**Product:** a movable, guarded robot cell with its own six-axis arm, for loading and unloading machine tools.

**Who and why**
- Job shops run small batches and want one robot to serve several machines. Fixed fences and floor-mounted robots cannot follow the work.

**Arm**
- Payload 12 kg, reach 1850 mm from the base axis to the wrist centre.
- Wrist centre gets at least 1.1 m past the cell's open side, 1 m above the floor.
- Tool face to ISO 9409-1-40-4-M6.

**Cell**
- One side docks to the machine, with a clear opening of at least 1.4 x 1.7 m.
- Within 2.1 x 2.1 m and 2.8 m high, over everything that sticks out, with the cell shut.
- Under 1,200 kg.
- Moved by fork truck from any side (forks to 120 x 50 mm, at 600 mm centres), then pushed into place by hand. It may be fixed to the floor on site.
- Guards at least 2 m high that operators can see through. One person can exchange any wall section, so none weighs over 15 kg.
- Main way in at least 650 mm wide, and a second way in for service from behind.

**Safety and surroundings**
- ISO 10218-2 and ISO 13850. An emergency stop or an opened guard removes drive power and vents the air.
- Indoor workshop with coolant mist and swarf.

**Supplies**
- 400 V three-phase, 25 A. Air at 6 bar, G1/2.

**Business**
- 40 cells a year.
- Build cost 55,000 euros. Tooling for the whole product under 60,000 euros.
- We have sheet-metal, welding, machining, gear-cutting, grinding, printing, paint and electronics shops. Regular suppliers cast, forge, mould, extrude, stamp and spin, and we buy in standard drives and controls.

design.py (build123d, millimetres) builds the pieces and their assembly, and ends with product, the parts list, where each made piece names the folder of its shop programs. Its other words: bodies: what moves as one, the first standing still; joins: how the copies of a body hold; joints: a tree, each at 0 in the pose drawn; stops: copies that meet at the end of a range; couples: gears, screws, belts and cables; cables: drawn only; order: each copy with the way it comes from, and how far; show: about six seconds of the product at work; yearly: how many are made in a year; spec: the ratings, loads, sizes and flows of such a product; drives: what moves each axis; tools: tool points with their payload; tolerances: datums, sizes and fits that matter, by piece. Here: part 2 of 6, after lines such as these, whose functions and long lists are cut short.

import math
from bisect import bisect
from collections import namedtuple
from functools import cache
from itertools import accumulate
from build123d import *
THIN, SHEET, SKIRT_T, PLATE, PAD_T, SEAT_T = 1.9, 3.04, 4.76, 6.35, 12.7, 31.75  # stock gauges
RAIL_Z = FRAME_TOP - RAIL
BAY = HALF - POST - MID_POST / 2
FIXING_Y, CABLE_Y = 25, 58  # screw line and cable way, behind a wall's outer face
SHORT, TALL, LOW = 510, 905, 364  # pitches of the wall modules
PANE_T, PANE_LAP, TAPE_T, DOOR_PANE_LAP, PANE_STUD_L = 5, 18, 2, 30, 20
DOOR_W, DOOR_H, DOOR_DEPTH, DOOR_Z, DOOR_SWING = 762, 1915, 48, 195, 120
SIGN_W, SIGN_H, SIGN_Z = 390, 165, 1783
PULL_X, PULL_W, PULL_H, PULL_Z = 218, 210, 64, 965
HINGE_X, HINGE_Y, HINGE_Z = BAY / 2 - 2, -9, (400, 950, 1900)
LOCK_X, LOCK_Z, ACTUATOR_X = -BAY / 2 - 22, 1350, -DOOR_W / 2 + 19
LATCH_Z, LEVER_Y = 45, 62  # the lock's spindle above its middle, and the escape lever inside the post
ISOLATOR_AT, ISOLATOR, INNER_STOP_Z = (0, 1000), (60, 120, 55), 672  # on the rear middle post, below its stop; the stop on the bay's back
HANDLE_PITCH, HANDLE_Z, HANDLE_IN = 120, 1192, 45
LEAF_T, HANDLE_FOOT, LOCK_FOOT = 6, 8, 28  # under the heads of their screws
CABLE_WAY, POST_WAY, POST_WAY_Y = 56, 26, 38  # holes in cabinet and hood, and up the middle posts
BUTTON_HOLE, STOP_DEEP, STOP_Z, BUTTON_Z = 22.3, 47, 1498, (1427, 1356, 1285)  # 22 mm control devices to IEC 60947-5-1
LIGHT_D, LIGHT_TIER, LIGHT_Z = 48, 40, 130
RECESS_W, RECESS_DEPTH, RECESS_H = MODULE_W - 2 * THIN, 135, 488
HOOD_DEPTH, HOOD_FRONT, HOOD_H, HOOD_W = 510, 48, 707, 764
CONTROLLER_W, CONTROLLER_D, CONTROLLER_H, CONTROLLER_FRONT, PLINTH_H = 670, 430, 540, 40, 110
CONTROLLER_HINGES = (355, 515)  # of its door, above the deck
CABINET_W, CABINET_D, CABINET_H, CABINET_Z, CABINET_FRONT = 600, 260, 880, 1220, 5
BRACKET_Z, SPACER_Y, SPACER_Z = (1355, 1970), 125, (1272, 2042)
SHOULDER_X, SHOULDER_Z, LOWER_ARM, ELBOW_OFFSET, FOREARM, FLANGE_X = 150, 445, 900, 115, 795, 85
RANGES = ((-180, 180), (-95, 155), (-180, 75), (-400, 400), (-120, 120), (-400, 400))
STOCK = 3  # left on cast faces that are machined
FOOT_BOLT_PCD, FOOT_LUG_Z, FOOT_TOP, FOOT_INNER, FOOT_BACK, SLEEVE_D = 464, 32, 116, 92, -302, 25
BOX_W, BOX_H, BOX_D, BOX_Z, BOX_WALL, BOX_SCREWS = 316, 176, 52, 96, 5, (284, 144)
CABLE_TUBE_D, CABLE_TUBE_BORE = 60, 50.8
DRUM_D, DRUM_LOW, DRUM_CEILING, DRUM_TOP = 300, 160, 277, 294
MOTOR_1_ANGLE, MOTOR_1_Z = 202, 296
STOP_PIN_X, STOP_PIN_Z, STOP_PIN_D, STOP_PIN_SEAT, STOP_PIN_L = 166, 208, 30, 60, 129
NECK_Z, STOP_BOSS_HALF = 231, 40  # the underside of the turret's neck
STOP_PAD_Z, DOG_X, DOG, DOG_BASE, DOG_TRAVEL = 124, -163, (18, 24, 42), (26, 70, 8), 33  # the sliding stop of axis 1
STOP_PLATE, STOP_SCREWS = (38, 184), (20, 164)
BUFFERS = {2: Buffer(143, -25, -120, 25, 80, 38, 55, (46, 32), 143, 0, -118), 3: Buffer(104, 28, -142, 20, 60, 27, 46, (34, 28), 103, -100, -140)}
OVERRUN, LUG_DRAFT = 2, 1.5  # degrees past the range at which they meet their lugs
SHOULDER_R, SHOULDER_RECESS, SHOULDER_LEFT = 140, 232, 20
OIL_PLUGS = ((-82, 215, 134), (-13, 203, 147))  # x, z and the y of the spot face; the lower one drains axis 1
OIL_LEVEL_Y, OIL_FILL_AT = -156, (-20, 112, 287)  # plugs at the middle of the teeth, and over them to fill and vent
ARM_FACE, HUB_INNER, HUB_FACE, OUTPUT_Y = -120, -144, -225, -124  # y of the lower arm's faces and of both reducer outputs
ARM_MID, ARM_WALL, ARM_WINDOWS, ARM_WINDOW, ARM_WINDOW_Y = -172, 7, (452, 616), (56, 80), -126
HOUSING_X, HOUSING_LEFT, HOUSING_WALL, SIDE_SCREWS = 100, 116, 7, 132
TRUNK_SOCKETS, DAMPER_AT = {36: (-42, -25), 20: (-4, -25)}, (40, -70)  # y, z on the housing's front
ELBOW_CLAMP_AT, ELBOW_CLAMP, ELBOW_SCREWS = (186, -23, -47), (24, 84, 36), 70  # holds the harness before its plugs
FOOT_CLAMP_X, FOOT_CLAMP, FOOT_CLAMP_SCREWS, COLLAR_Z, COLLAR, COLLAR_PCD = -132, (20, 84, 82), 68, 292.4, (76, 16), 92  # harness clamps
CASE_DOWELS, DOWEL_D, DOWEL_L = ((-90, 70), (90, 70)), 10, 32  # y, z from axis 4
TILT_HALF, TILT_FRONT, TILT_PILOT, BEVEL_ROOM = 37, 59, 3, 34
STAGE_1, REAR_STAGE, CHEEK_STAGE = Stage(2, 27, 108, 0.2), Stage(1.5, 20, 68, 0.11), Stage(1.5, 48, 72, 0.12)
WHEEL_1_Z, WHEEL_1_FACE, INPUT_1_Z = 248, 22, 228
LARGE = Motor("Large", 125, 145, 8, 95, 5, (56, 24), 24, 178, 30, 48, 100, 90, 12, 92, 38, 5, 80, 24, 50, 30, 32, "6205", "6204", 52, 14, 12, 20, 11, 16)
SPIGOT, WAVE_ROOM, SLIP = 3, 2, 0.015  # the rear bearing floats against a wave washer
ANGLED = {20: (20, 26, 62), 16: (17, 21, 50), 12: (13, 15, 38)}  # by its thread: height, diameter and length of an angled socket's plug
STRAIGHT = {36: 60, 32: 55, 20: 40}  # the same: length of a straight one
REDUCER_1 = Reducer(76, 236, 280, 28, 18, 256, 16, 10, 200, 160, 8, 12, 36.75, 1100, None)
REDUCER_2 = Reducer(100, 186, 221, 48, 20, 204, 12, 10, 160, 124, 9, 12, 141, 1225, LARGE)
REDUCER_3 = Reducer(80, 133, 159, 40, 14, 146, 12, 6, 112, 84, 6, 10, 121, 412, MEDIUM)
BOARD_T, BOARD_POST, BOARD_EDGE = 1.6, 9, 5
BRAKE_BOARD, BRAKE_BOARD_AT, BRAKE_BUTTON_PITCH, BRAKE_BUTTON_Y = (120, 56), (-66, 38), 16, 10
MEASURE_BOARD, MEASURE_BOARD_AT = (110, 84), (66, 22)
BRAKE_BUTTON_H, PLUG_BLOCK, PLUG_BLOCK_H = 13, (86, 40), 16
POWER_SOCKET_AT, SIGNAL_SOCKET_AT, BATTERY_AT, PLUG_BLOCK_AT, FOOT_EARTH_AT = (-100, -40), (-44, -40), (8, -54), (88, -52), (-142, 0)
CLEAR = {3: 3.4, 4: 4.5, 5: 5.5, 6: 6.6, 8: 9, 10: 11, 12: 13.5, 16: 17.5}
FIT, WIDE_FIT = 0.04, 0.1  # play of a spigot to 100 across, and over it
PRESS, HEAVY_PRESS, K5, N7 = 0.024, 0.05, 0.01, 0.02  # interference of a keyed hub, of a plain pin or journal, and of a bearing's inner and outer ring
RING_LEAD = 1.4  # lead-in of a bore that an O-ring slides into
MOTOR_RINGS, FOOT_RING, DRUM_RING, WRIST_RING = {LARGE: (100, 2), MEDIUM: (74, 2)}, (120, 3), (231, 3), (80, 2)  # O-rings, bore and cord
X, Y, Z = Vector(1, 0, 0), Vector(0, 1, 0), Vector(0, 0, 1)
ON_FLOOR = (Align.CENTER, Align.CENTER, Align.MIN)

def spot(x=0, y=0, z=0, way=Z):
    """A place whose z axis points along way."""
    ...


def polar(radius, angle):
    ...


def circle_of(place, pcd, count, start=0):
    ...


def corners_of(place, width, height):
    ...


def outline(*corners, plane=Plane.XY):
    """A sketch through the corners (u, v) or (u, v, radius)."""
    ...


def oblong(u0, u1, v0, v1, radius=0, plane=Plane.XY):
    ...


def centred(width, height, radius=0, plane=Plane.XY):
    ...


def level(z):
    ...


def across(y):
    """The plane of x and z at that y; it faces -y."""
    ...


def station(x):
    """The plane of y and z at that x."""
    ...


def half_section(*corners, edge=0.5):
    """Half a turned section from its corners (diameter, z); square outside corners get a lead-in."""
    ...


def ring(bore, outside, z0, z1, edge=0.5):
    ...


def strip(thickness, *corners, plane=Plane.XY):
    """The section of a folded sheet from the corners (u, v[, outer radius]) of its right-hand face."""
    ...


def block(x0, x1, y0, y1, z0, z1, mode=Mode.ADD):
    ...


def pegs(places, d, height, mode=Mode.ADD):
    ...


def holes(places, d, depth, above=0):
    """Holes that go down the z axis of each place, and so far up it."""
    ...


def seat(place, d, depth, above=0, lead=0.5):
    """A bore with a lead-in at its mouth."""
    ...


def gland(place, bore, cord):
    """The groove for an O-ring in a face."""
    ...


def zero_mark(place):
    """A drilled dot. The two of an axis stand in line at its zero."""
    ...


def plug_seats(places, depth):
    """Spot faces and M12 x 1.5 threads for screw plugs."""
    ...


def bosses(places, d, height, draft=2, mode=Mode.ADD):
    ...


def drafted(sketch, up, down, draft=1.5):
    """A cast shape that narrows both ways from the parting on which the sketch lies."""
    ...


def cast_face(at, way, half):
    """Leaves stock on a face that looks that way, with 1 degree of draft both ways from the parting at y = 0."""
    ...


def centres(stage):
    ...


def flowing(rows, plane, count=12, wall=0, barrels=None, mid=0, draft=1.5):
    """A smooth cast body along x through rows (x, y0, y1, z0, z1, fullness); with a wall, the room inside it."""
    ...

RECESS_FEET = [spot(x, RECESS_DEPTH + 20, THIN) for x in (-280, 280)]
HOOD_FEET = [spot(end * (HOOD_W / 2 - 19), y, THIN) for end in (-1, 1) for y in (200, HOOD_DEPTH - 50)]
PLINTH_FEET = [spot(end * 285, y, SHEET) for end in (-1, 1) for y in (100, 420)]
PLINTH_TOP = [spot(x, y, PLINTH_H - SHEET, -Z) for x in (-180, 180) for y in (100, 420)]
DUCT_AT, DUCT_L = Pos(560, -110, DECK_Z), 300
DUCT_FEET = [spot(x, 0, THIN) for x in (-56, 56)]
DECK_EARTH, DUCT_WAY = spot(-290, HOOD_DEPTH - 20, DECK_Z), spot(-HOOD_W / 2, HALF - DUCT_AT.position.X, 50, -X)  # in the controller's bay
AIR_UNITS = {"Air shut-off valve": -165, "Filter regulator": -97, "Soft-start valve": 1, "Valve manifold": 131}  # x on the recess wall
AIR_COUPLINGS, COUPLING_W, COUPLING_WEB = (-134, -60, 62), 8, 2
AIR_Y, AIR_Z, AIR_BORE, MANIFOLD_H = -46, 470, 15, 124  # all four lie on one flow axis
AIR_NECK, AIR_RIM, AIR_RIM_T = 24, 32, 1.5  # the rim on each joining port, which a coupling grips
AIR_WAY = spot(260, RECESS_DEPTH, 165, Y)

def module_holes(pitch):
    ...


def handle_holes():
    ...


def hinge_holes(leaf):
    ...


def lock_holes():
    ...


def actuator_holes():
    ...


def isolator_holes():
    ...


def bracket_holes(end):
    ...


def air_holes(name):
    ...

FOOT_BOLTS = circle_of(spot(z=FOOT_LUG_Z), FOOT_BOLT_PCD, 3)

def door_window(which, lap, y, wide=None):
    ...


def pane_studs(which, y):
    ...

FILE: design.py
PANE_FRAME_Y = SHEET + TAPE_T + PANE_T + THIN


@cache
def make_pane_frame(which):
    """Clamps a door's pane on six studs."""
    with BuildPart() as frame:
        extrude(door_window(which, PANE_LAP, PANE_FRAME_Y, DOOR_PANE_LAP), THIN)
        extrude(door_window(which, 0, PANE_FRAME_Y), THIN, mode=Mode.SUBTRACT)
        holes(pane_studs(which, PANE_FRAME_Y), CLEAR[6], THIN)
    return frame.part


@cache
def make_door_sign():
    with BuildPart() as sign:
        extrude(oblong(-SIGN_W / 2, SIGN_W / 2, SIGN_Z - SIGN_H / 2, SIGN_Z + SIGN_H / 2, 4, across(SHEET + 3)), 3)
    return sign.part


@cache
def make_pull_dish():
    with BuildPart() as dish:
        extrude(centred(PULL_W, PULL_H, 6, across(0)), 30)
        extrude(centred(PULL_W + 10, PULL_H + 10, 8, across(2)), 2)
        extrude(centred(PULL_W - 6, PULL_H - 6, 5, across(2)), 30, mode=Mode.SUBTRACT)
    return dish.part


@cache
def make_pull_grip():
    with BuildPart() as grip:
        extrude(centred(150, 20, 9, across(-2)), 10)
        pegs([spot(x, -12, 0, -Y) for x in (-55, 55)], 14, 16)
    return grip.part


@cache
def make_handle():
    half = HANDLE_PITCH / 2
    with BuildPart() as handle:
        extrude(outline((0, -half - 10), (0, 10 - half), (-38, 10 - half, 8), (-38, half - 10, 8), (0, half - 10), (0, half + 10), (-54, half + 10, 18), (-54, -half - 10, 18),
                        plane=station(-10)), 20)
        holes(handle_holes(), CLEAR[6], HANDLE_FOOT)
        holes(handle_holes(), 11, 0, 50)
    return handle.part


@cache
def make_hinge_fixed_leaf():
    """With the pin, and a lug on which the open door stops."""
    face = -LEAF_T - HINGE_Y
    stop = [tuple(Vector(x, -HINGE_Y).rotate(Axis.Z, DOOR_SWING))[:2] for x in (-6, -22)]
    with BuildPart() as leaf:
        block(8, 34, face, -HINGE_Y, -30, 30)
        for z in (-30, 14.1):
            pegs([spot(z=z)], 14, 15.9)
            block(0, 8, 2, -HINGE_Y, z, z + 15.9)
        pegs([spot(z=-30)], 8, 60)
        extrude(outline(*stop, (16, -10), (16, -HINGE_Y), (8, -HINGE_Y), (0, 0), plane=level(30)), 8)
        holes(hinge_holes(1), CLEAR[6], LEAF_T)
    return leaf.part


@cache
def make_hinge_moving_leaf():
    with BuildPart() as leaf:
        block(-34, -8, -LEAF_T - HINGE_Y, -HINGE_Y, -29, 29)
        pegs([spot(z=-14)], 14, 28)
        block(-8, -3, -LEAF_T - HINGE_Y, 6, -14, 14)
        holes([spot(z=14)], 8.1, 28)
        holes(hinge_holes(-1), CLEAR[6], LEAF_T)
    return leaf.part


@cache
def make_guard_lock():
    with BuildPart() as lock:
        extrude(centred(40, 170, 4, across(0)), 36)
        holes(lock_holes(), CLEAR[6], LOCK_FOOT)
        holes(lock_holes(), 11, 0, 10)
        holes([spot(0, 0, LATCH_Z, Y)], 8.1, 36)
    return lock.part


@cache
def make_lock_latch():
    """The bolt on its spindle. A spring holds it shut, and the lock's solenoid frees it."""
    with BuildPart() as latch:
        extrude(oblong(-8, 8, -50, 8, 7, across(-45.1)), 8)
        pegs([spot(0, -36.1, 0, -Y)], 16, 9)
        pegs([spot(0, -37, 0, Y)], 8, LEVER_Y + 47)
        block(3, 4, LEVER_Y, LEVER_Y + 10, -4, 4, Mode.SUBTRACT)
    return latch.part


@cache
def make_escape_lever():
    with BuildPart() as lever:
        extrude(oblong(-9, 60, -9, 9, 8, across(LEVER_Y + 10)), 10)
        holes([spot(0, LEVER_Y + 10, 0, Y)], 8, 10)
        block(3, 4, LEVER_Y, LEVER_Y + 10, -4, 4)
    return lever.part


@cache
def make_isolator():
    """The mains plug goes in from below."""
    width, height, depth = ISOLATOR
    with BuildPart() as case:
        extrude(centred(width, height, 5, across(0)), depth)
        holes(isolator_holes(), CLEAR[6], HANDLE_FOOT)
        holes(isolator_holes(), 11, 0, depth)
        holes([spot(0, -depth, 0, -Y)], 12, 10)
        holes([MAINS_INLET], 32, 6)
    return case.part


MAINS_INLET = spot(0, -ISOLATOR[2] / 2 - 2, -ISOLATOR[1] / 2, -Z)


@cache
def make_isolator_handle():
    face = -ISOLATOR[2]
    with BuildPart() as handle:
        pegs([spot(0, face + 10, 0, -Y)], 12, 12)
        pegs([spot(0, face, 0, -Y)], 50, 8)
        extrude(centred(12, 50, 5, across(face - 8)), 20)
        holes([spot(6, face - 18, -14, X)], 8, 12)  # for a padlock
    return handle.part


@cache
def make_lock_actuator():
    """The coded plate over which the lock's bolt turns."""
    reach = LOCK_X - ACTUATOR_X - 16
    with BuildPart() as actuator:
        extrude(centred(24, 110, 4, across(0)), 8)
        extrude(outline((-12, -8), (-12, -36), (reach, -36), (reach, -45), (0, -45, 6), (0, -8), plane=level(-30)), 60)
        holes(actuator_holes(), CLEAR[6], 8)
    return actuator.part


# ================================================================ services
@cache
def make_air_recess():
    """Part of the guard: its sides nest in the module, whose four screws hold them to the posts, and its foot is screwed to the deck."""
    half, back = RECESS_W / 2, RECESS_DEPTH
    with BuildPart() as recess:
        extrude(strip(THIN, (half, 4), (half, back), (-half, back), (-half, 4), plane=level(5)), RECESS_H - 10)
        extrude(strip(THIN, (back + 34, THIN), (back, THIN), (back, RECESS_H), (4, RECESS_H), plane=station(5 - half)), RECESS_W - 10)
        holes(RECESS_FEET + module_holes(SHORT) + [at for name in AIR_UNITS for at in air_holes(name)], CLEAR[6], THIN)
        holes([AIR_WAY], 30, THIN)  # for the valves' cables and the hoses to gripper and fixtures
    return recess.part


def air_body(width, depth, low, high, joining=()):
    """The body of an air unit, standing on the recess wall at y = 0 and tapped from behind, with a port at each joining end."""
    extrude(oblong(-width / 2, width / 2, -depth, 0, 6, level(low)), high - low)
    holes(AIR_TAPS, 6, 14)
    stand = (COUPLING_W - COUPLING_WEB) / 2
    for end in joining:
        port = spot(end * (width / 2 + stand), AIR_Y, 0, X * end)
        pegs([port * Pos(0, 0, -stand)], AIR_NECK, stand)
        pegs([port * Pos(0, 0, -AIR_RIM_T)], AIR_RIM, AIR_RIM_T)
        holes([port], AIR_BORE, 12)


AIR_TAPS, BOWL_AT = [spot(0, 0, dz, Y) for dz in (-16, 16)], spot(0, -46, -30, -Z)
AIR_INLET, G_HALF = spot(-49, -46, 0, -X), 20.955  # G1/2 to ISO 228


@cache
def make_air_shut_off_valve():
    with BuildPart() as valve:
        air_body(54, 76, -28, 34, (1,))
        pegs([spot(0, -46, 34)], 40, 22)
        pegs([spot(0, -46, 56)], 12, 20)  # spindle
        pegs([AIR_INLET * Pos(0, 0, -22)], 28, 22)
        holes([AIR_INLET], G_HALF, 16)
    return valve.part


@cache
def make_shut_off_knob():
    with BuildPart() as knob:
        extrude(oblong(-26, 26, -70, -22, 12, level(56)), 46)
        holes([spot(0, -46, 56, -Z)], 12, 20)
    return knob.part


@cache
def make_filter_regulator():
    with BuildPart() as unit:
        air_body(66, 80, -30, 40, (-1, 1))
        with Locations((0, -46, 40)):
            Cone(26, 19, 26, align=ON_FLOOR)
        pegs([spot(0, -46, 66)], 36, 54)
        pegs([spot(0, -80, 4, -Y)], 42, 18)  # gauge
        holes([BOWL_AT], 36, 12)
    return unit.part


@cache
def make_filter_bowl():
    with BuildPart() as bowl:
        revolve(half_section((0, -10), (36, -10), (36, 0), (58, 0), (58, 90), (40, 104), (16, 104), (16, 138), (0, 138), edge=0))
    return bowl.part


@cache
def make_soft_start_valve():
    with BuildPart() as valve:
        air_body(114, 70, -30, 36, (-1, 1))
        block(-44, 44, -58, -14, 36, 84)  # two solenoids and the pressure switch
        pegs([spot(x, -40, -30, -Z) for x in (-30, 34)], 20, 48)  # silencers
    return valve.part


@cache
def make_valve_manifold():
    half = MANIFOLD_H / 2
    with BuildPart() as manifold:
        block(-65, -47, -66, -20, -half, half)  # inlet plate
        air_body(130, 30, -half, half, (-1,))
        for x in range(-41, 59, 11):
            block(x - 5, x + 5, -66, -30, 8 - half, half - 8)
    return manifold.part


@cache
def make_air_coupling():
    """Clips over the rims of two ports and draws them onto its web, which has an O-ring in each face"""
    with BuildPart() as coupling:
        extrude(oblong(AIR_Y - 22, AIR_Y + 26, -26, 32, 8, station(-COUPLING_W / 2)), COUPLING_W)
        for start, length, d in ((COUPLING_WEB / 2, AIR_RIM_T, AIR_RIM), (COUPLING_WEB / 2, COUPLING_W, AIR_NECK)):
            for x in (start, -start - length):
                extrude(outline((AIR_Y - d / 2, -d / 2, d / 2), (0, -d / 2), (0, d / 2), (AIR_Y - d / 2, d / 2, d / 2), plane=station(x)), length, mode=Mode.SUBTRACT)
        holes([spot(COUPLING_W / 2, AIR_Y, 0, X)], AIR_BORE, COUPLING_W)
    return coupling.part


@cache
def make_bay_hood():
    """Parts the controller's bay from the arm."""
    half = HOOD_W / 2
    with BuildPart() as hood:
        extrude(strip(THIN, (half - 34, 0), (half, 0), (half, HOOD_H), (-half, HOOD_H), (-half, 0), (34 - half, 0), plane=across(HOOD_DEPTH)), HOOD_DEPTH - HOOD_FRONT)
        holes(HOOD_FEET, CLEAR[6], THIN)
        holes(HOOD_WAYS, CABLE_WAY, THIN)
    return hood.part


INNER_STOP = spot(300, HOOD_DEPTH + THIN, INNER_STOP_Z, Y) * Rot(0, 0, 90)


@cache
def make_bay_back():
    with BuildPart() as back:
        extrude(oblong(-HOOD_W / 2, HOOD_W / 2, 0, HOOD_H, 4, across(HOOD_DEPTH + THIN)), THIN)
        for x in range(-240, 241, 60):
            extrude(oblong(x - 4, x + 4, 400, 640, 4, across(HOOD_DEPTH + THIN)), THIN, mode=Mode.SUBTRACT)  # vents
        holes([INNER_STOP], BUTTON_HOLE, THIN)
    return back.part


@cache
def make_plinth():
    with BuildPart() as plinth:
        extrude(strip(SHEET, (305, SHEET), (260, SHEET), (260, PLINTH_H), (-260, PLINTH_H), (-260, SHEET), (-305, SHEET), plane=across(460)), 400)
        holes(PLINTH_FEET + PLINTH_TOP, CLEAR[6], SHEET)
    return plinth.part


CONTROLLER_TAPS = [at * Pos(0, 0, -SHEET) for at in PLINTH_TOP]
STRIP_X, CONTROLLER_TOP, SKIRT_TOP = -CONTROLLER_W / 2 + 45, PLINTH_H + CONTROLLER_H, PLINTH_H + 160
GRIP_AT = Pos(STRIP_X + 100, CONTROLLER_FRONT, 435)
GRIP_PEGS, STRIP_PEGS = [spot(0, 0, z, Y) for z in (-70, 70)], [spot(STRIP_X, CONTROLLER_FRONT + 12, z, Y) for z in (SKIRT_TOP + 40, CONTROLLER_TOP - 40)]


@cache
def make_controller():
    half = CONTROLLER_W / 2
    with BuildPart() as cabinet:
        extrude(oblong(-half, half, CONTROLLER_FRONT + 12, CONTROLLER_FRONT + CONTROLLER_D, 6, level(PLINTH_H)), CONTROLLER_H)
        extrude(oblong(STRIP_X + 48, half, SKIRT_TOP + 4, CONTROLLER_TOP, 8, across(CONTROLLER_FRONT + 12)), 12)  # door
        pegs([spot(half, CONTROLLER_FRONT + 2, z) for z in CONTROLLER_HINGES], 12, 40)
        extrude(outline((CONTROLLER_FRONT + 12, PLINTH_H), (CONTROLLER_FRONT + 12, SKIRT_TOP), (CONTROLLER_FRONT, SKIRT_TOP), (2, SKIRT_TOP - 32, 8), (2, PLINTH_H, 4),
                        plane=station(-half)), CONTROLLER_W)  # hood over the plugs
        holes(CONTROLLER_TAPS, 6, 14)
        holes(STRIP_PEGS + [GRIP_AT * at for at in GRIP_PEGS], 10, 0, 8)
    return cabinet.part


KNOBS = [(name, spot(STRIP_X, CONTROLLER_FRONT + 2, z, -Y)) for name, z in (("switch", 580), ("stop", 505), ("key", 452), ("key", 310))]


@cache
def make_controller_strip():
    with BuildPart() as panel:
        extrude(oblong(STRIP_X - 45, STRIP_X + 45, SKIRT_TOP + 4, CONTROLLER_TOP, 4, across(CONTROLLER_FRONT + 12)), 10)
        pegs(STRIP_PEGS, 10, 8)
        holes([at for _, at in KNOBS], 16, 6)
    return panel.part


@cache
def make_controller_grip():
    with BuildPart() as grip:
        extrude(centred(60, 215, 28, across(0)), 4)
        pegs(GRIP_PEGS, 10, 8)
    return grip.part


@cache
def make_controller_knob(d):
    with BuildPart() as knob:
        revolve(half_section((0, -6), (16, -6), (16, 0), (d * 0.7, 0), (d * 0.7, 10), (d, 10), (d, 24), (0, 24), edge=1.5))
    return knob.part


@cache
def make_cable_duct():
    with BuildPart() as duct:
        extrude(strip(THIN, (70, THIN), (40, THIN), (40, 72), (-40, 72), (-40, THIN), (-70, THIN), plane=across(DUCT_L / 2)), DUCT_L)
        holes(DUCT_FEET, CLEAR[6], THIN)
    return duct.part


@cache
def make_teach_pendant():
    with BuildPart() as pendant:  # stowed in the plinth
        extrude(centred(290, 190, 30), 48)
        extrude(oblong(-125, 55, -68, 68, 4, level(48)), -2, mode=Mode.SUBTRACT)  # screen
        pegs([spot(100, 50, 48)], 32, 20)  # emergency stop
        pegs([spot(100, -30, 48)], 18, 26)  # joystick
    return pendant.part


@cache
def make_cabinet_bracket():
    low, high = CABINET_Z + 5, CABINET_Z + CABINET_H - 10
    with BuildPart() as bracket:
        extrude(outline((6, low, 6), (260, low, 10), (260, low + 85, 10), (135, low + 85, 45), (135, high - 85, 45), (260, high - 85, 10), (260, high, 10), (6, high, 6)), SKIRT_T)
        holes([spot(FIXING_Y, z, SKIRT_T) for z in BRACKET_Z], CLEAR[6], SKIRT_T)
        holes([spot(SPACER_Y, z, SKIRT_T) for z in SPACER_Z], CLEAR[10], SKIRT_T)
    return bracket.part


@cache
def make_cabinet_filler():
    """Closes the slot between cabinet and post, about the middle of the bracket's screws."""
    side, half = BAY / 2 - SKIRT_T, RAIL_Z - 2 - sum(BRACKET_Z) / 2
    with BuildPart() as filler:
        extrude(strip(THIN, (side, 8), (side, 50), (CABINET_W / 2 + 2, 50), plane=level(-half)), 2 * half)
        holes([Pos(0, 0, -sum(BRACKET_Z) / 2) * at for at in bracket_holes(1)], CLEAR[6], THIN)
    return filler.part


SPACER_L = (BAY - CABINET_W) / 2 - SKIRT_T
CABINET_TAPS = [spot(end * CABINET_W / 2, SPACER_Y, z, X * end) for end in (-1, 1) for z in SPACER_Z]
CABINET_DOOR_SCREWS = [spot(end * (CABINET_W / 2 - 20), CABINET_FRONT + 8, CABINET_Z + z, -Y) for end in (-1, 1) for z in (60, CABINET_H - 60)]
CABINET_BACK, RAIL_ROWS = CABINET_FRONT + CABINET_D - 1.5, (1850, 1600)
CABINET_TOP = CABINET_Z + CABINET_H
TOP_ENTRY, LOW_ENTRY, COVER_EARTH = spot(-200, 150, CABINET_TOP), spot(-250, 220, CABINET_Z + 1.5), spot(180, CABINET_FRONT + 14, 1480, Y) * Rot(0, 0, -90)
TOP_CABLES = {"rear stop": 4, "left stop": 4, "rear lock": 5, "left lock": 5, "right stop": 4, "exhaust valve": 5, "stack light": 4, "buttons": 4, "manifold": 6}
TOP_LANES = [(12 * (k // 3 - 1), 12 * (k % 3 - 1), d) for k, d in enumerate(TOP_CABLES.values())]  # x, y and diameter of each cable
LOW_LANES = [(12, 0, 10), (-14, 0, 6), (-4, 0, 6), (0, 14, 4)]
MAINS_ENTRY, MACHINE_SOCKET = spot(200, 180, CABINET_TOP), spot(100, 180, CABINET_TOP)  # for the mains and for the machine's interlock, both from above
HOOD_WAYS = [DUCT_WAY, spot(LOW_ENTRY.position.X, LOW_ENTRY.position.Y, HOOD_H)]


@cache
def make_cabinet_spacer():
    with BuildPart() as spacer:
        revolve(ring(CLEAR[10], 25, 0, SPACER_L))
    return spacer.part


@cache
def make_cabinet():
    half, front = CABINET_W / 2, CABINET_FRONT + 18
    with BuildPart() as box:
        block(-half, half, front, CABINET_FRONT + CABINET_D, CABINET_Z, CABINET_Z + CABINET_H)
        block(1.5 - half, half - 1.5, front, CABINET_BACK, CABINET_Z + 1.5, CABINET_Z + CABINET_H - 1.5, Mode.SUBTRACT)
        pegs([at * Pos(0, 0, -20) for at in CABINET_TAPS], 24, 20)
        holes(CABINET_TAPS, 10, 20)
        for at in CABINET_DOOR_SCREWS:
            block(at.position.X - 19, at.position.X + 19, front, front + 14, at.position.Z - 10, at.position.Z + 10)
        holes(CABINET_DOOR_SCREWS, 6, 24)
        for z in RAIL_ROWS:
            block(-250, 250, CABINET_BACK - 7.5, CABINET_BACK, z - 17.5, z + 17.5)  # 35 mm rail to IEC 60715
        holes([TOP_ENTRY, LOW_ENTRY], CABLE_WAY, 1.5)
        holes([MAINS_ENTRY], 25, 1.5)
        pegs([MACHINE_SOCKET * Pos(0, 0, -6)], 30, 6)
        holes([MACHINE_SOCKET], 20, 6)
    return box.part


@cache
def make_cabinet_door():
    with BuildPart() as door:
        extrude(oblong(-CABINET_W / 2, CABINET_W / 2, CABINET_Z, CABINET_Z + CABINET_H, 3, across(CABINET_FRONT + 18)), 18)
        block(40 - CABINET_W / 2, CABINET_W / 2 - 40, CABINET_FRONT + 2, CABINET_FRONT + 18, CABINET_Z + 3, CABINET_Z + CABINET_H - 3, Mode.SUBTRACT)
        holes(CABINET_DOOR_SCREWS, CLEAR[6], 10)
        holes(CABINET_DOOR_SCREWS, 12, 0, 8)
        pegs([COVER_EARTH * Pos(0, 0, -12)], 16, 12)
        holes([COVER_EARTH], 6, 12)
    return door.part


@cache
def make_rail_device(width, height, depth):
    """A device that clips on a 35 mm rail."""
    with BuildPart() as device:
        block(-width / 2, width / 2, -depth, -2, -height / 2, height / 2)
        block(-width / 2, width / 2, -7.5, 0, -17.5, 17.5, Mode.SUBTRACT)
    return device.part


@cache
def make_button_body():
    with BuildPart() as body:
        revolve(half_section((0, 6), (29.5, 6), (29.5, 0), (22, 0), (22, -14), (19, -14), (19, -30), (0, -30)))
    return body.part


@cache
def make_stop_body():
    with BuildPart() as body:
        Cylinder(29.5 / 2, 11, align=ON_FLOOR)
        fillet(body.edges().group_by(Axis.Z)[-1], 1.2)
        pegs([spot(way=-Z)], 22, 13)
        holes([spot(z=11)], 18.34, 6)  # the head's stem slides here
    return body.part


@cache
def make_stop_head():
    with BuildPart() as head:
        pegs([spot(z=20)], 40, 19)
        fillet(head.edges().group_by(Axis.Z)[-1], 9.5)
        fillet(head.edges().group_by(Axis.Z)[0], 1.5)
        pegs([spot(z=10.2)], 18.04, 26)
        with BuildSketch(level(39)):  # arrows that show the way to turn
            for angle in (0, 120, 240):
                SlotArc(CenterArc((0, 0), 7.6, angle, 60), 1.4)
                with Locations(Location((*polar(7.6, angle), 0), (0, 0, angle + 30))):
                    RegularPolygon(2.8, 3)
        extrude(amount=-0.7, mode=Mode.SUBTRACT)
    return head.part


@cache
def make_stop_nut():
    with BuildPart() as nut:
        pegs([spot(z=-8)], 29, 6)
        holes(circle_of(spot(z=-2), 29, 12), 2.9, 6)
        holes([spot(z=-2)], 22, 6)
    return nut.part


@cache
def make_stop_contacts():
    terminals = corners_of(spot(z=-STOP_DEEP), 10, 28)
    with BuildPart() as contacts:
        extrude(centred(29.5, 29.5, 2, level(-19)), 6)
        for x in (-5, 5):
            block(x - 4.85, x + 4.85, -19, 19, -STOP_DEEP, -19)
        with Locations(*corners_of(spot(z=8 - STOP_DEEP), 10, 38)):
            Box(4.5, 12, 4.5, mode=Mode.SUBTRACT)  # the wires go in at the blocks' ends
        holes(terminals, 6.5, 0, 3)
        pegs([at * Pos(0, 0, 1) for at in terminals], 5.5, 2.4)
        with Locations(*[at * Pos(0, 0, 1) for at in terminals]):
            Box(5.5, 1, 1.6, mode=Mode.SUBTRACT)
    return contacts.part


@cache
def make_button_lens():
    with BuildPart() as lens:
        revolve(ring(0, 26, 6, 12, 1))
    return lens.part


@cache
def make_ring_nut():
    with BuildPart() as nut:
        revolve(ring(22, 29, -SHEET - 6, -SHEET))
    return nut.part


@cache
def make_light_pole():
    with BuildPart() as pole:
        revolve(half_section((0, -16), (22, -16), (22, 0), (36, 0), (36, 5), (30, 8), (30, 82), (LIGHT_D, 90), (LIGHT_D, LIGHT_Z), (0, LIGHT_Z), edge=0))
    return pole.part


@cache
def make_light_tier(height=LIGHT_TIER):
    with BuildPart() as tier:
        revolve(ring(0, LIGHT_D, 0, height, 0.8))
    return tier.part


# ================================================================ foot and turret
OUTPUT_1_Z = FOOT_TOP - 4
MOTOR_1_AT = polar(centres(STAGE_1), MOTOR_1_ANGLE)
REDUCER_1_AT = spot(z=OUTPUT_1_Z + REDUCER_1.length, way=-Z)
REDUCER_2_AT = spot(SHOULDER_X, OUTPUT_Y + REDUCER_2.length, SHOULDER_Z, -Y)
REDUCER_3_AT = spot(0, OUTPUT_Y + REDUCER_3.length, 0, -Y)
OIL_LEVEL = spot(0, OIL_LEVEL_Y, WHEEL_1_Z + WHEEL_1_FACE / 2, -Y)
OIL_SEATS = [spot(x, y, z, Y) for x, z, y in OIL_PLUGS] + [OIL_LEVEL, spot(*OIL_FILL_AT)]
STOP_PADS = (30, 60, 90, 270, 300, 330)
STOP_HOLES = [spot(*polar(166, angle), STOP_PAD_Z) for angle in STOP_PADS]
BOX_AT = spot(FOOT_BACK, 0, BOX_Z, -X) * Rot(0, 0, 180)
DOG_AT = spot(DOG_X, 0, STOP_PAD_Z)
DOG_HOLES = corners_of(DOG_AT, *STOP_SCREWS)
FOOT_CLAMP_TAPS = [spot(FOOT_CLAMP_X, end * FOOT_CLAMP_SCREWS / 2, FOOT_INNER, -Z) for end in (-1, 1)]
COLLAR_TAPS = circle_of(spot(z=COLLAR_Z), COLLAR_PCD, 2, 90)
MARKS = {"Foot": [spot(0, -178, STOP_PAD_Z)], "Turret": [spot(0, -DRUM_D / 2, 168, -Y), spot(SHOULDER_X - 128, -75, SHOULDER_Z, -Y)],
         "Lower arm": [spot(-110, -135, 0, -X), spot(0, -160, LOWER_ARM + 85)], "Arm housing": [spot(0, -106, 150, -Y)], "Gear case": [spot(0, 88, 130, Y)],
         "Forearm": [spot(272, 0, 75)], "Wrist housing": [spot(0, 45, 72)], "Tilt housing": [spot(0, 31, TILT_HALF), spot(52, 0, 36.5)], "Tool flange": [spot(0, 25, 79, Y)]}
FOOT_EARTH = BOX_AT * Pos(*FOOT_EARTH_AT) * Rot(0, 0, -90)


def case_holes(reducer, z):
    return circle_of(spot(z=z), reducer.pcd, reducer.screws, 180 / reducer.screws)


def output_holes(reducer, z):
    return circle_of(spot(z=z), reducer.out_pcd, reducer.out_screws)


def output_dowel(reducer, z, way=Z):
    """Clocks a link on a reducer's output, between two screws."""
    return spot(*polar(reducer.out_pcd / 2, 180 / reducer.out_screws), z, way)


def lug_places(axis, sense, start, x=0, z=0):
    """The roots of the two lugs that the buffer of axis 2 or 3 meets; that axis lies at x and z."""
    b, (low, high) = BUFFERS[axis], RANGES[axis - 1]
    past = OVERRUN + math.degrees(math.asin(b.sleeve / 2 / b.radius) + math.atan(b.lug[1] / 2 / b.radius))
    return [Pos(x, b.lug_root, z) * spot(way=-Y) * Rot(0, 0, start + sense * (angle + b.aside)) * Pos(b.lug_radius, 0) for angle in (low - past, high + past)]


def stop_lugs(axis, places):
    b = BUFFERS[axis]
    grown = 2 * (b.lug_root - b.lug_top - 20) * math.tan(math.radians(LUG_DRAFT))
    for at in places:
        extrude(at * centred(b.lug[0] + grown, b.lug[1] + grown, 6), b.lug_root - b.lug_top, taper=LUG_DRAFT)


def motor_holes(motor, z):
    return circle_of(spot(z=z), motor.pcd, 4, 45)


@cache
def foot_outside():
    with BuildPart() as foot:
        revolve(outline((0, -STOCK), (212, -STOCK), (192, 104, 16), (120, FOOT_TOP - 2), (114, FOOT_TOP + STOCK), (0, FOOT_TOP + STOCK), plane=Plane.XZ))
        for angle in (0, 120, 240):  # bolt lugs, each between two sloping ribs
            turned = lambda z: Plane(Rot(0, 0, angle) * Pos(0, 0, z))
            extrude(oblong(170, 264, -46, 46, 14, turned(-STOCK)), FOOT_LUG_Z + 2 * STOCK, taper=2)
            for y in (-34, 34):
                loft([oblong(160, 250, y - 8.5, y + 8.5, 6, turned(FOOT_LUG_Z)), oblong(160, 196, y - 6.5, y + 6.5, 5, turned(112))])
        for angle in STOP_PADS:  # pads for added stops
            extrude(oblong(146, 186, -19, 19, 6, Plane(Rot(0, 0, angle) * Pos(0, 0, 98))), STOP_PAD_Z - 98, taper=4)
        extrude(oblong(-200, -132, -100, 100, 8, level(98)), STOP_PAD_Z + STOCK - 98, taper=4)  # pad of the sliding stop
        extrude(oblong(-282, -222, -70, 70, 6, level(186)), 6, taper=10)  # pad for the rating plate
        loft([oblong(FOOT_BACK - 5.8, -146, -162, 162, 18, level(-STOCK)), oblong(FOOT_BACK - 2.4, -203, -154, 154, 16, level(190))])  # cable box
        extrude(oblong(-220, -90, -150, 150, 18, level(-STOCK)), 103, taper=3)
    return foot.part


@cache
def foot_room():
    with BuildPart() as room:
        revolve(outline((0, -STOCK), (200, -STOCK), (186, FOOT_INNER - 10, 10), (98, FOOT_INNER - STOCK), (0, FOOT_INNER - STOCK), plane=Plane.XZ))
        loft([oblong(FOOT_BACK + 14, -157, -151, 151, 10, level(-STOCK)), oblong(FOOT_BACK + 19, -211, -144, 144, 8, level(180))])
        extrude(oblong(-240, -100, -139, 139, 10, level(-STOCK)), 92, taper=3)
    return room.part

@cache
def make_foot():
    with BuildPart() as foot:
        add(foot_outside().cut(foot_room()))
        block(-400, 400, -400, 400, -10, 0, Mode.SUBTRACT)
        holes([spot(z=FOOT_TOP)], 236, 0, 8)
        seat(spot(z=FOOT_TOP), REDUCER_1.output + WIDE_FIT, FOOT_TOP - OUTPUT_1_Z)
        seat(spot(z=OUTPUT_1_Z), 68, 4)
        holes([spot(z=OUTPUT_1_Z)], CABLE_TUBE_D, 30)
        holes(output_holes(REDUCER_1, OUTPUT_1_Z), CLEAR[REDUCER_1.out_screw], 30)
        holes(output_holes(REDUCER_1, FOOT_INNER), 24, 10)
        gland(spot(z=OUTPUT_1_Z), *FOOT_RING)
        holes([spot(z=OUTPUT_1_Z, way=-Z) * output_dowel(REDUCER_1, 0, -Z)], DOWEL_D, DOWEL_L / 2)
        extrude(oblong(DOG_X - STOP_PLATE[0] / 2 - 1, -124, -104, 104, 0, Plane(Pos(0, 0, STOP_PAD_Z))), 10, mode=Mode.SUBTRACT)
        extrude(centred(DOG_BASE[0] + 0.4, DOG_BASE[1] + 2 * DOG_TRAVEL + 4, 7.5, Plane(DOG_AT)), -DOG_BASE[2] - 0.2, mode=Mode.SUBTRACT)
        extrude(centred(FOOT_CLAMP[0] + 6, FOOT_CLAMP[1] + 6, 8, Plane(Pos(FOOT_CLAMP_X, 0, FOOT_INNER))), -10, mode=Mode.SUBTRACT)
        holes(FOOT_CLAMP_TAPS, 6, 14)
        zero_mark(*MARKS["Foot"])
        holes(STOP_HOLES + DOG_HOLES, 8, 24)
        holes(STOP_HOLES + DOG_HOLES, 6.8, 46)
        holes(FOOT_BOLTS, CLEAR[16], FOOT_LUG_Z)
        holes(FOOT_BOLTS, 36, 0, 8)
        holes([at * Pos(0, 0, 11 - FOOT_LUG_Z) for at in FOOT_BOLTS[1:]], SLEEVE_D, 11)
        block(FOOT_BACK - 20, FOOT_BACK, -200, 200, -10, 200, Mode.SUBTRACT)
        extrude(centred(262, 140, 20, Plane(BOX_AT)), -24, mode=Mode.SUBTRACT)
        holes(corners_of(BOX_AT, *BOX_SCREWS), 6, 14)
        holes([FOOT_EARTH], 6, 12)
    return foot.part


def board_holes(size, at, z):
    return corners_of(spot(*at, z), size[0] - 2 * BOARD_EDGE, size[1] - 2 * BOARD_EDGE)


BOARD_Z, SOCKET_SEAT = BOX_D - BOX_WALL - BOARD_POST, BOX_D - 2
BOARD_POSTS = [at * Rot(180, 0, 0) for size, place in ((BRAKE_BOARD, BRAKE_BOARD_AT), (MEASURE_BOARD, MEASURE_BOARD_AT)) for at in board_holes(size, place, BOARD_Z)]
UNIT_POSTS = [spot(u + side * half, v, BOARD_Z, -Z) for (u, v), half in ((PLUG_BLOCK_AT, PLUG_BLOCK[0] / 2 - 5), (BATTERY_AT, 29)) for side in (-1, 1)]
BRAKE_BUTTONS = [((k - 2.5) * BRAKE_BUTTON_PITCH, BRAKE_BUTTON_Y) for k in range(6)]


def cup(width, height, radius, taper, depth, wall):
    """A cast cover on z = 0 that narrows by taper a side; with a wall, the room inside it."""
    with BuildPart(mode=Mode.PRIVATE) as shape:
        loft([centred(width - 2 * inset, height - 2 * inset, radius - wall, level(z)) for inset, z in ((wall, -STOCK), (wall + taper, depth - wall))])
        fillet(shape.edges().group_by(Axis.Z)[-1], 9 - wall)
    return shape.part


def corner_blocks(width, height, reach, depth):
    """Takes a post out of each corner of a room, for screws at that width and height."""
    for at in corners_of(spot(z=-STOCK), width + 80 - 2 * reach, height + 80 - 2 * reach):
        extrude(at * centred(80, 80, reach), depth + STOCK, taper=-1.5, mode=Mode.SUBTRACT)


def head_pocket(at, width, height):
    """A pocket for a screw's head, open away from the z axis."""
    extrude(at * Rot(0, 0, math.degrees(math.atan2(at.position.Y, at.position.X))) * oblong(-width / 2, 40, -width / 2, width / 2, width / 2), height, mode=Mode.SUBTRACT)


@cache
def connector_box_outside(wall=0):
    with BuildPart() as box:
        add(cup(BOX_W, BOX_H, 20, 4, BOX_D, wall))
        for u in () if wall else (24, 84):  # ribs
            extrude(oblong(u - 4, u + 4, -68, 68, 3, level(BOX_D - 1)), 3, taper=10)
    return box.part


@cache
def connector_box_room():
    with BuildPart() as room:
        add(connector_box_outside(BOX_WALL))
        corner_blocks(*BOX_SCREWS, 9, BOX_D)
        bosses([at * Pos(0, 0, -BOARD_POST - 1) for at in BOARD_POSTS + UNIT_POSTS], 11, BOARD_POST + 3, mode=Mode.SUBTRACT)
        bosses([spot(*at, BOX_D - 1, -Z) for at in (POWER_SOCKET_AT, SIGNAL_SOCKET_AT)], 52, 8, mode=Mode.SUBTRACT)
    return room.part


@cache
def make_connector_box():
    with BuildPart() as box:
        add(connector_box_outside().cut(connector_box_room()))
        block(-200, 200, -200, 200, -10, 0, Mode.SUBTRACT)
        holes(corners_of(spot(z=BOX_D - 12), *BOX_SCREWS), CLEAR[6], BOX_D)
        holes(corners_of(spot(z=BOX_D - 12), *BOX_SCREWS), 12, 0, 20)
        holes(BOARD_POSTS + UNIT_POSTS, 14, 0, 4)
        holes(BOARD_POSTS + UNIT_POSTS, 3, 9)
        for at, d in ((POWER_SOCKET_AT, 36), (SIGNAL_SOCKET_AT, 20)):  # M36 x 1.5 and M20 x 1.5
            holes([spot(*at, SOCKET_SEAT)], d, 12)
            holes([spot(*at, SOCKET_SEAT)], d + 10, 0, 3)
        holes([spot(BRAKE_BOARD_AT[0] + x, BRAKE_BOARD_AT[1] + y, BOX_D) for x, y in BRAKE_BUTTONS], 12, BOX_WALL)
    return box.part


@cache
def make_button_membrane():
    with BuildPart() as membrane:  # seals the six brake release buttons
        extrude(centred(104, 24, 6), 1)
    return membrane.part


@cache
def make_board(size):
    with BuildPart() as board:
        extrude(centred(*size), BOARD_T)
        holes(board_holes(size, (0, 0), BOARD_T), 3.2, BOARD_T)
    return board.part


@cache
def make_battery():
    with BuildPart() as pack:
        extrude(centred(68, 32, 6), PLUG_BLOCK_H)
        holes([spot(x, 0, PLUG_BLOCK_H) for x in (-29, 29)], CLEAR[3], PLUG_BLOCK_H)
    return pack.part


@cache
def make_socket(d):
    """A round panel socket with an M x 1.5 thread, and the plug that sits in it."""
    with BuildPart() as socket:
        revolve(half_section((0, -6), (d, -6), (d, 0), (d + 5, 0), (d + 5, 4), (d + 1, 4), (d + 1, STRAIGHT[d]), (0, STRAIGHT[d])))
    return socket.part


@cache
def make_angled_socket(d):
    """A motor's socket, which swivels on its thread; the plug in it points along x."""
    height, plug, length = ANGLED[d]
    with BuildPart() as socket:
        revolve(half_section((0, -6), (d, -6), (d, 0), (d + 5, 0), (d + 5, 4), (d, 4), (d, height), (0, height)))
        pegs([spot(-d / 2 - 1, 0, height, X)], plug, length + d / 2 + 1)
    return socket.part


def clamp_block(size, ways):
    """A split block on z = 0 that grips cables along x; each way is (y, z, diameter)."""
    length, width, height = size
    extrude(centred(length, width, 3), height)
    for y, z, d in ways:
        holes([spot(length / 2, y, z, X)], d, length)


@cache
def make_foot_clamp():
    seats = [spot(0, end * FOOT_CLAMP_SCREWS / 2, 10) for end in (-1, 1)]
    with BuildPart() as clamp:  # hangs in the foot
        clamp_block(FOOT_CLAMP, [(-y, FOOT_INNER - z, d) for d, _, _, y, z in LANES.values()])
        holes(seats, CLEAR[6], 10)
        holes(seats, 11, 0, FOOT_CLAMP[2])
    return clamp.part


@cache
def make_elbow_clamp():
    with BuildPart() as clamp:
        clamp_block(ELBOW_CLAMP, [(y - ELBOW_CLAMP_AT[1], z - ELBOW_CLAMP_AT[2], d) for (y, z), (_, _, d) in zip(TRUNK_SOCKETS.values(), HUB_LANES)])
        holes(ELBOW_CLAMP_TAPS, 6, 16)
    return clamp.part


ELBOW_CLAMP_TAPS = [spot(0, end * ELBOW_SCREWS / 2, 0, -Z) for end in (-1, 1)]
# Each cable of the harness: diameter, x and y in the tube of axis 1, y and z in the foot's clamp
LANES = {"power 1": (12, -10, 8, -10, 44), "resolver 1": (6, 15, -4, 15, 23), "power 2": (12, 4, 16, 4, 44), "resolver 2": (6, 15, 9, 15, 44),
         "trunk power": (16, -2, -14, -2, 23), "trunk resolvers": (10, -17, -6, -17, 23)}
# From the clamp the harness lies in a free loop round the inside of the foot. So over a metre of it shares the twist of axis 1, and it is rated for 180 degrees a metre.
FOOT_LOOP = ((FOOT_CLAMP_X, 0), (-76, 0), (-76, -104), (-34, -158), (60, -158), (140, -96), (170, 0), (138, 96), (76, 142), (0, 142), (0, 0))
HUB_LANES = ((-6, 0, 16), (9, 0, 10))  # the trunk's two cables in the lower arm


@cache
def make_harness_collar():
    """Split."""
    outside, height = COLLAR
    with BuildPart() as collar:
        extrude(centred(16, COLLAR_PCD + 14, 7), 8)  # ears
        holes([spot(z=2)], outside + 4, 2)
        revolve(ring(0, outside, 2, height))
        for d, x, y, *_ in LANES.values():
            holes([spot(x, y, height)], d, height)
        holes([Pos(0, 0, 8 - COLLAR_Z) * at for at in COLLAR_TAPS], CLEAR[5], 8)
    return collar.part


@cache
def make_tube_bush():
    with BuildPart() as bush:  # keeps the harness off the tube's rim
        revolve(half_section((CABLE_TUBE_BORE - 3, -3), (CABLE_TUBE_D - 2, -3), (CABLE_TUBE_D - 2, 0), (CABLE_TUBE_BORE, 0), (CABLE_TUBE_BORE, 10), (CABLE_TUBE_BORE - 3, 10)))
    return bush.part


@cache
def make_cable_tube():
    """Stands in the foot and keeps the harness off the gears of axis 1."""
    with BuildPart() as tube:
        revolve(half_section((CABLE_TUBE_BORE, -18), (CABLE_TUBE_D + HEAVY_PRESS, -18), (CABLE_TUBE_D + HEAVY_PRESS, -4), (67, -4), (67, 0), (CABLE_TUBE_D, 0),
                             (CABLE_TUBE_D, 180), (CABLE_TUBE_BORE, 180)))
    return tube.part


@cache
def turret_outside():
    with BuildPart() as turret:
        revolve(outline((0, DRUM_LOW - 8), (DRUM_D / 2, DRUM_LOW - 8), (DRUM_D / 2, 288, 14), (0, DRUM_TOP), plane=Plane.XZ))
        cast_face((0, 0, DRUM_LOW), -Z, DRUM_D / 2)
        r = SHOULDER_R
        drafted(outline((SHOULDER_X - r, 400, 60), (50, 310, 20), (50, NECK_Z, 10), (STOP_PIN_X + 30, NECK_Z, 16), (SHOULDER_X + r, 372, 120),
                        (SHOULDER_X + r, SHOULDER_Z + r, r - 1), (SHOULDER_X - r, SHOULDER_Z + r, r - 1), plane=across(0)), 72 + STOCK, SHOULDER_LEFT, 3)
        drafted(oblong(MOTOR_1_AT[0] - 70, -40, 232, MOTOR_1_Z + 7, 10, across(0)), 119, 19)  # pad of motor 1
        drafted(oblong(STOP_PIN_X - 46, STOP_PIN_X + 32, STOP_PIN_Z - STOCK, DRUM_CEILING, 12, across(0)), STOP_BOSS_HALF, STOP_BOSS_HALF, 3)
        bosses([spot(34, 0, 372, Y)], 62, 44, 3)
        bosses([OIL_LEVEL * Pos(0, 0, -16)], 34, 16 + STOCK, 3)
        bosses([spot(OIL_PLUGS[0][0], 100, OIL_PLUGS[0][1], Y)], 34, OIL_PLUGS[0][2] + STOCK - 100, 3)
        bosses([spot(-33, 130, 233, Y)], 28, 21, 3)
        drafted(outline((20, 405), (-12, 425, 20), (-12, 530, 16), (70, 552), (40, 500), (28, 445), plane=across(0)), 9, 9, 3)  # rib with a lifting eye
        for way in (1, -1):
            extrude(oblong(-2, 11, 480, 518, 6, across(0)), 12 * way, taper=-3, mode=Mode.SUBTRACT)
        stop_lugs(2, lug_places(2, -1, 90, SHOULDER_X, SHOULDER_Z))
    return turret.part


@cache
def turret_cores():
    """The gear room of axis 1 and the shoulder's bore, each with its prints."""
    with BuildPart() as room:
        revolve(outline((0, 92), (112, 96), (112, 196, 4), (138, 204, 8), (138, DRUM_CEILING - 3, 8), (48, DRUM_CEILING + 2),
                        (46, DRUM_CEILING - STOCK), (0, DRUM_CEILING - STOCK), plane=Plane.XZ))
        drafted(outline((72, 262, 6), (140, 262, 6), (140, 278, 6), (206, 278, 10), (242, 330, 10), (150, 314, 100), (62, 334, 8), plane=across(-28)), 30, 28, 2)  # hollow of the neck
    with BuildPart() as bore:
        revolve(half_section((0, -115), (172, -115), (180, -70), (180, -24), (SHOULDER_RECESS - 8, -22), (SHOULDER_RECESS, -14), (SHOULDER_RECESS, 0), (SHOULDER_RECESS - 4, 70), (0, 70), edge=0))
    return room.part, spot(SHOULDER_X, 0, SHOULDER_Z, Y) * bore.part


@cache
def make_turret():
    under, shoulder = spot(z=DRUM_LOW, way=-Z), REDUCER_2_AT * Pos(0, 0, REDUCER_2.flange_z)
    with BuildPart() as turret:
        add(turret_outside().cut(*turret_cores()))
        holes([under], DRUM_D + 10, 0, 8)
        seat(under, REDUCER_1.body + WIDE_FIT, 30, lead=RING_LEAD)
        holes([under * at for at in case_holes(REDUCER_1, 0)], REDUCER_1.screw, 23)
        holes([spot(z=DRUM_CEILING, way=-Z)], 98, 0, 5)
        seat(spot(z=DRUM_CEILING, way=-Z), 80, 8)  # shaft seal
        holes([spot(z=300)], CABLE_TUBE_D + 4, 20)
        holes([spot(STOP_PIN_X, 0, STOP_PIN_Z, -Z)], STOP_PIN_D + 2, 0, 6)
        holes([spot(STOP_PIN_X, 0, STOP_PIN_Z, -Z)], STOP_PIN_D, STOP_PIN_SEAT)
        motor = spot(*MOTOR_1_AT, MOTOR_1_Z)
        block(MOTOR_1_AT[0] - 80, -30, -130, 30, MOTOR_1_Z, MOTOR_1_Z + 10, Mode.SUBTRACT)
        seat(motor, LARGE.pilot + FIT, SPIGOT + 1)
        holes([motor], 72, 54)
        holes([motor * at for at in motor_holes(LARGE, 0)], LARGE.screw, 14.5)  # blind, over the gear room
        holes([shoulder], REDUCER_2.flange + 12, 0, 6)
        seat(shoulder, REDUCER_2.body + WIDE_FIT, 52)
        holes([shoulder * at for at in case_holes(REDUCER_2, 0)], REDUCER_2.screw, 26)
        plug_seats(OIL_SEATS, 38)
        holes(COLLAR_TAPS, 5, 11)
        for at in MARKS["Turret"]:
            zero_mark(at)
    return turret.part


@cache
def make_oil_plug():
    with BuildPart() as plug:
        revolve(half_section((0, -12), (12, -12), (12, 0), (17, 0), (17, 3), (0, 3)))
        with BuildSketch(level(3)):
            RegularPolygon(3, 6, major_radius=False)
        extrude(amount=-7, mode=Mode.SUBTRACT)
    return plug.part


@cache
def make_stop_pin():
    """Pushes the stop dog to the end of its slot, just past half a turn either way. It bears the drive's peak torque;
    a crash at speed bends it, not its socket, and it is renewed."""
    with BuildPart() as pin:
        revolve(half_section((0, 0), (STOP_PIN_D + HEAVY_PRESS, 0), (STOP_PIN_D + HEAVY_PRESS, STOP_PIN_SEAT), (STOP_PIN_D - 0.2, STOP_PIN_SEAT + 2), (STOP_PIN_D - 0.2, STOP_PIN_L), (0, STOP_PIN_L)))
    return pin.part


@cache
def make_stop_dog():
    """Slides under the stop plate, so that one stop serves both ends of a whole turn."""
    with BuildPart() as dog:
        extrude(centred(*DOG_BASE[:2], 8), DOG_BASE[2])
        extrude(centred(*DOG[:2], 3), DOG[2])
    return dog.part


@cache
def make_stop_plate():
    with BuildPart() as plate:
        extrude(centred(*STOP_PLATE, 4), PAD_T)
        extrude(centred(DOG[0] + 0.4, DOG[1] + 2 * DOG_TRAVEL, 3), PAD_T, mode=Mode.SUBTRACT)
        holes(corners_of(spot(z=PAD_T), *STOP_SCREWS), CLEAR[8], PAD_T)
        holes(corners_of(spot(z=PAD_T), *STOP_SCREWS), 14, 7)
    return plate.part


@cache
def make_buffer_pin(b):
    with BuildPart() as pin:
        revolve(ring(0, b.pin, -b.seat, b.length - b.seat, 1))
    return pin.part


@cache
def make_buffer_sleeve(b):
    with BuildPart() as sleeve:
        revolve(ring(b.pin, b.sleeve, 0, b.length - b.seat, 1))
    return sleeve.part


# ================================================================ lower arm: z along it from axis 2
ALONG_ARM = Plane((0, 0, 0), x_dir=Z, z_dir=Y)
ARM_ROWS = [(-118, -118, 118, -222, -122, 5), (60, -110, 110, -222, -122, 5), (150, -90, 90, -223, -121, 5), (260, -81, 81, -224, -120, 6),
            (700, -72, 72, -222, -121, 6), (770, -73, 73, -222, -144, 6), (810, -74, 74, -222, -144, 6),  # behind the housing the face steps back for the stop lugs
            (LOWER_ARM + 86, -86, 86, -222, -144, 5)]  # z, x0, x1, y0, y1, fullness
HUBS = ((0, REDUCER_2), (LOWER_ARM, REDUCER_3))
BUFFER_SEATS = {axis: spot(x, b.face, {2: z, 3: LOWER_ARM - z}[axis], Y) for axis, b in BUFFERS.items() for z, x in [polar(b.radius, b.aside)]}
CLAMP_HOLES = [spot(0, HUB_FACE, z + step, -Y) for z in ARM_WINDOWS for step in (-20, 20)]  # hold the casting on the mill


def hub_opening(reducer):
    return reducer.out_pcd + 30


def hub_cover_holes(reducer, z):
    return circle_of(spot(z=z), hub_opening(reducer) + 18, 4, 45)


@cache
def lower_arm_outside():
    with BuildPart() as arm:
        add(flowing(ARM_ROWS, ALONG_ARM, 40, barrels=(118, 86), mid=ARM_MID))
        for z, reducer in HUBS:
            bosses([spot(0, ARM_MID, z, Y)], reducer.output + 32, ARM_FACE + STOCK - ARM_MID)
            bosses([spot(0, ARM_MID, z, -Y)], hub_opening(reducer) + 40, ARM_MID - HUB_FACE + STOCK)
        for axis, at in BUFFER_SEATS.items():
            bosses([spot(at.position.X, ARM_MID, at.position.Z, Y)], BUFFERS[axis].pin + 26, BUFFERS[axis].face + STOCK - ARM_MID)
        drafted(oblong(-98, -68, 746, 768, 9, across(ARM_MID)), 8, 8, 3)  # lug for the user's hoses
    return arm.part


@cache
def lower_arm_core():
    with BuildPart() as core:
        add(flowing(ARM_ROWS, ALONG_ARM, 40, ARM_WALL, (118, 86), ARM_MID))
        for z, reducer in HUBS:
            holes([spot(0, HUB_INNER - STOCK, z, Y)], reducer.output + 16, 0, 40)  # flange
            holes([spot(0, HUB_FACE + 16, z, Y)], hub_opening(reducer) + 34, 30)  # rim for the cover
            bosses([spot(0, ARM_MID - 10, z, -Y)], hub_opening(reducer) + 4, 90, 1.5)
            bosses([spot(0, ARM_MID, z, Y)], reducer.out_pcd - 36, 90, 1.5)
        for z in ARM_WINDOWS:
            extrude(-oblong(-20, 20, z - 32, z + 32, 12, across(ARM_MID)), 90, taper=1.5)
        for axis, at in BUFFER_SEATS.items():
            holes([at * Pos(0, 0, -BUFFERS[axis].seat - 7)], BUFFERS[axis].pin + 24, 0, 50)  # boss for the buffer's pin
    return core.part


def arm_window(z, y, gap=0):
    width, height = ARM_WINDOW
    return oblong(gap - width / 2, width / 2 - gap, z - height / 2 + gap, z + height / 2 - gap, 14 - gap, across(y))


@cache
def make_lower_arm():
    with BuildPart() as arm:
        add(lower_arm_outside().cut(lower_arm_core()))
        for z, reducer in HUBS:
            face, inner, rim = spot(0, ARM_FACE, z, Y), spot(0, HUB_INNER, z, -Y), spot(0, HUB_FACE, z, -Y)
            holes([face], reducer.output + 40, 0, 6)
            seat(face, reducer.output + WIDE_FIT, ARM_FACE - OUTPUT_Y)
            holes([inner * at for at in output_holes(reducer, 0)], CLEAR[reducer.out_screw], 30)
            holes([inner * at for at in output_holes(reducer, 0)], 22, 0, 12)
            holes([spot(0, OUTPUT_Y, z, -Y) * output_dowel(reducer, 0, -Z)], DOWEL_D, DOWEL_L / 2)
            holes([rim], hub_opening(reducer) + 48, 0, 6)
            holes([rim * at for at in hub_cover_holes(reducer, 0)], 5, 12)
        for z in ARM_WINDOWS:
            extrude(arm_window(z, ARM_WINDOW_Y + 1), -10, mode=Mode.SUBTRACT)
        holes(CLAMP_HOLES, CLEAR[6], 16)
        for axis, at in BUFFER_SEATS.items():
            holes([at], BUFFERS[axis].sleeve + 4, 0, 6)
            holes([at], BUFFERS[axis].pin - PRESS, BUFFERS[axis].seat)
        for at in MARKS["Lower arm"]:
            zero_mark(at)
    return arm.part


@cache
def make_window_plate():
    with BuildPart() as plate:
        extrude(arm_window(0, ARM_WINDOW_Y + 1, 0.3), -4)
    return plate.part


@cache
def make_hub_cover(reducer):
    with BuildPart() as cover:
        Cylinder(hub_opening(reducer) / 2 + 17, SHEET, align=ON_FLOOR)
        holes(hub_cover_holes(reducer, SHEET), CLEAR[5], SHEET)
        holes([spot(z=SHEET)], 40, SHEET)  # the harness's plug passes
    return cover.part


# ================================================================ arm housing: x along the forearm from axis 3
ALONG_FOREARM = Plane((0, 0, 0), x_dir=X, z_dir=-Y)
HOUSING_ROWS = [(-HOUSING_X - 6, -70, 221, -104, 104, 6), (-40, -106, 233, -106, 106, 6), (40, -114, 236, -106, 106, 6), (HOUSING_X + 6, -103, 234, -107, 107, 7)]  # x, z0, z1, -y, fullness
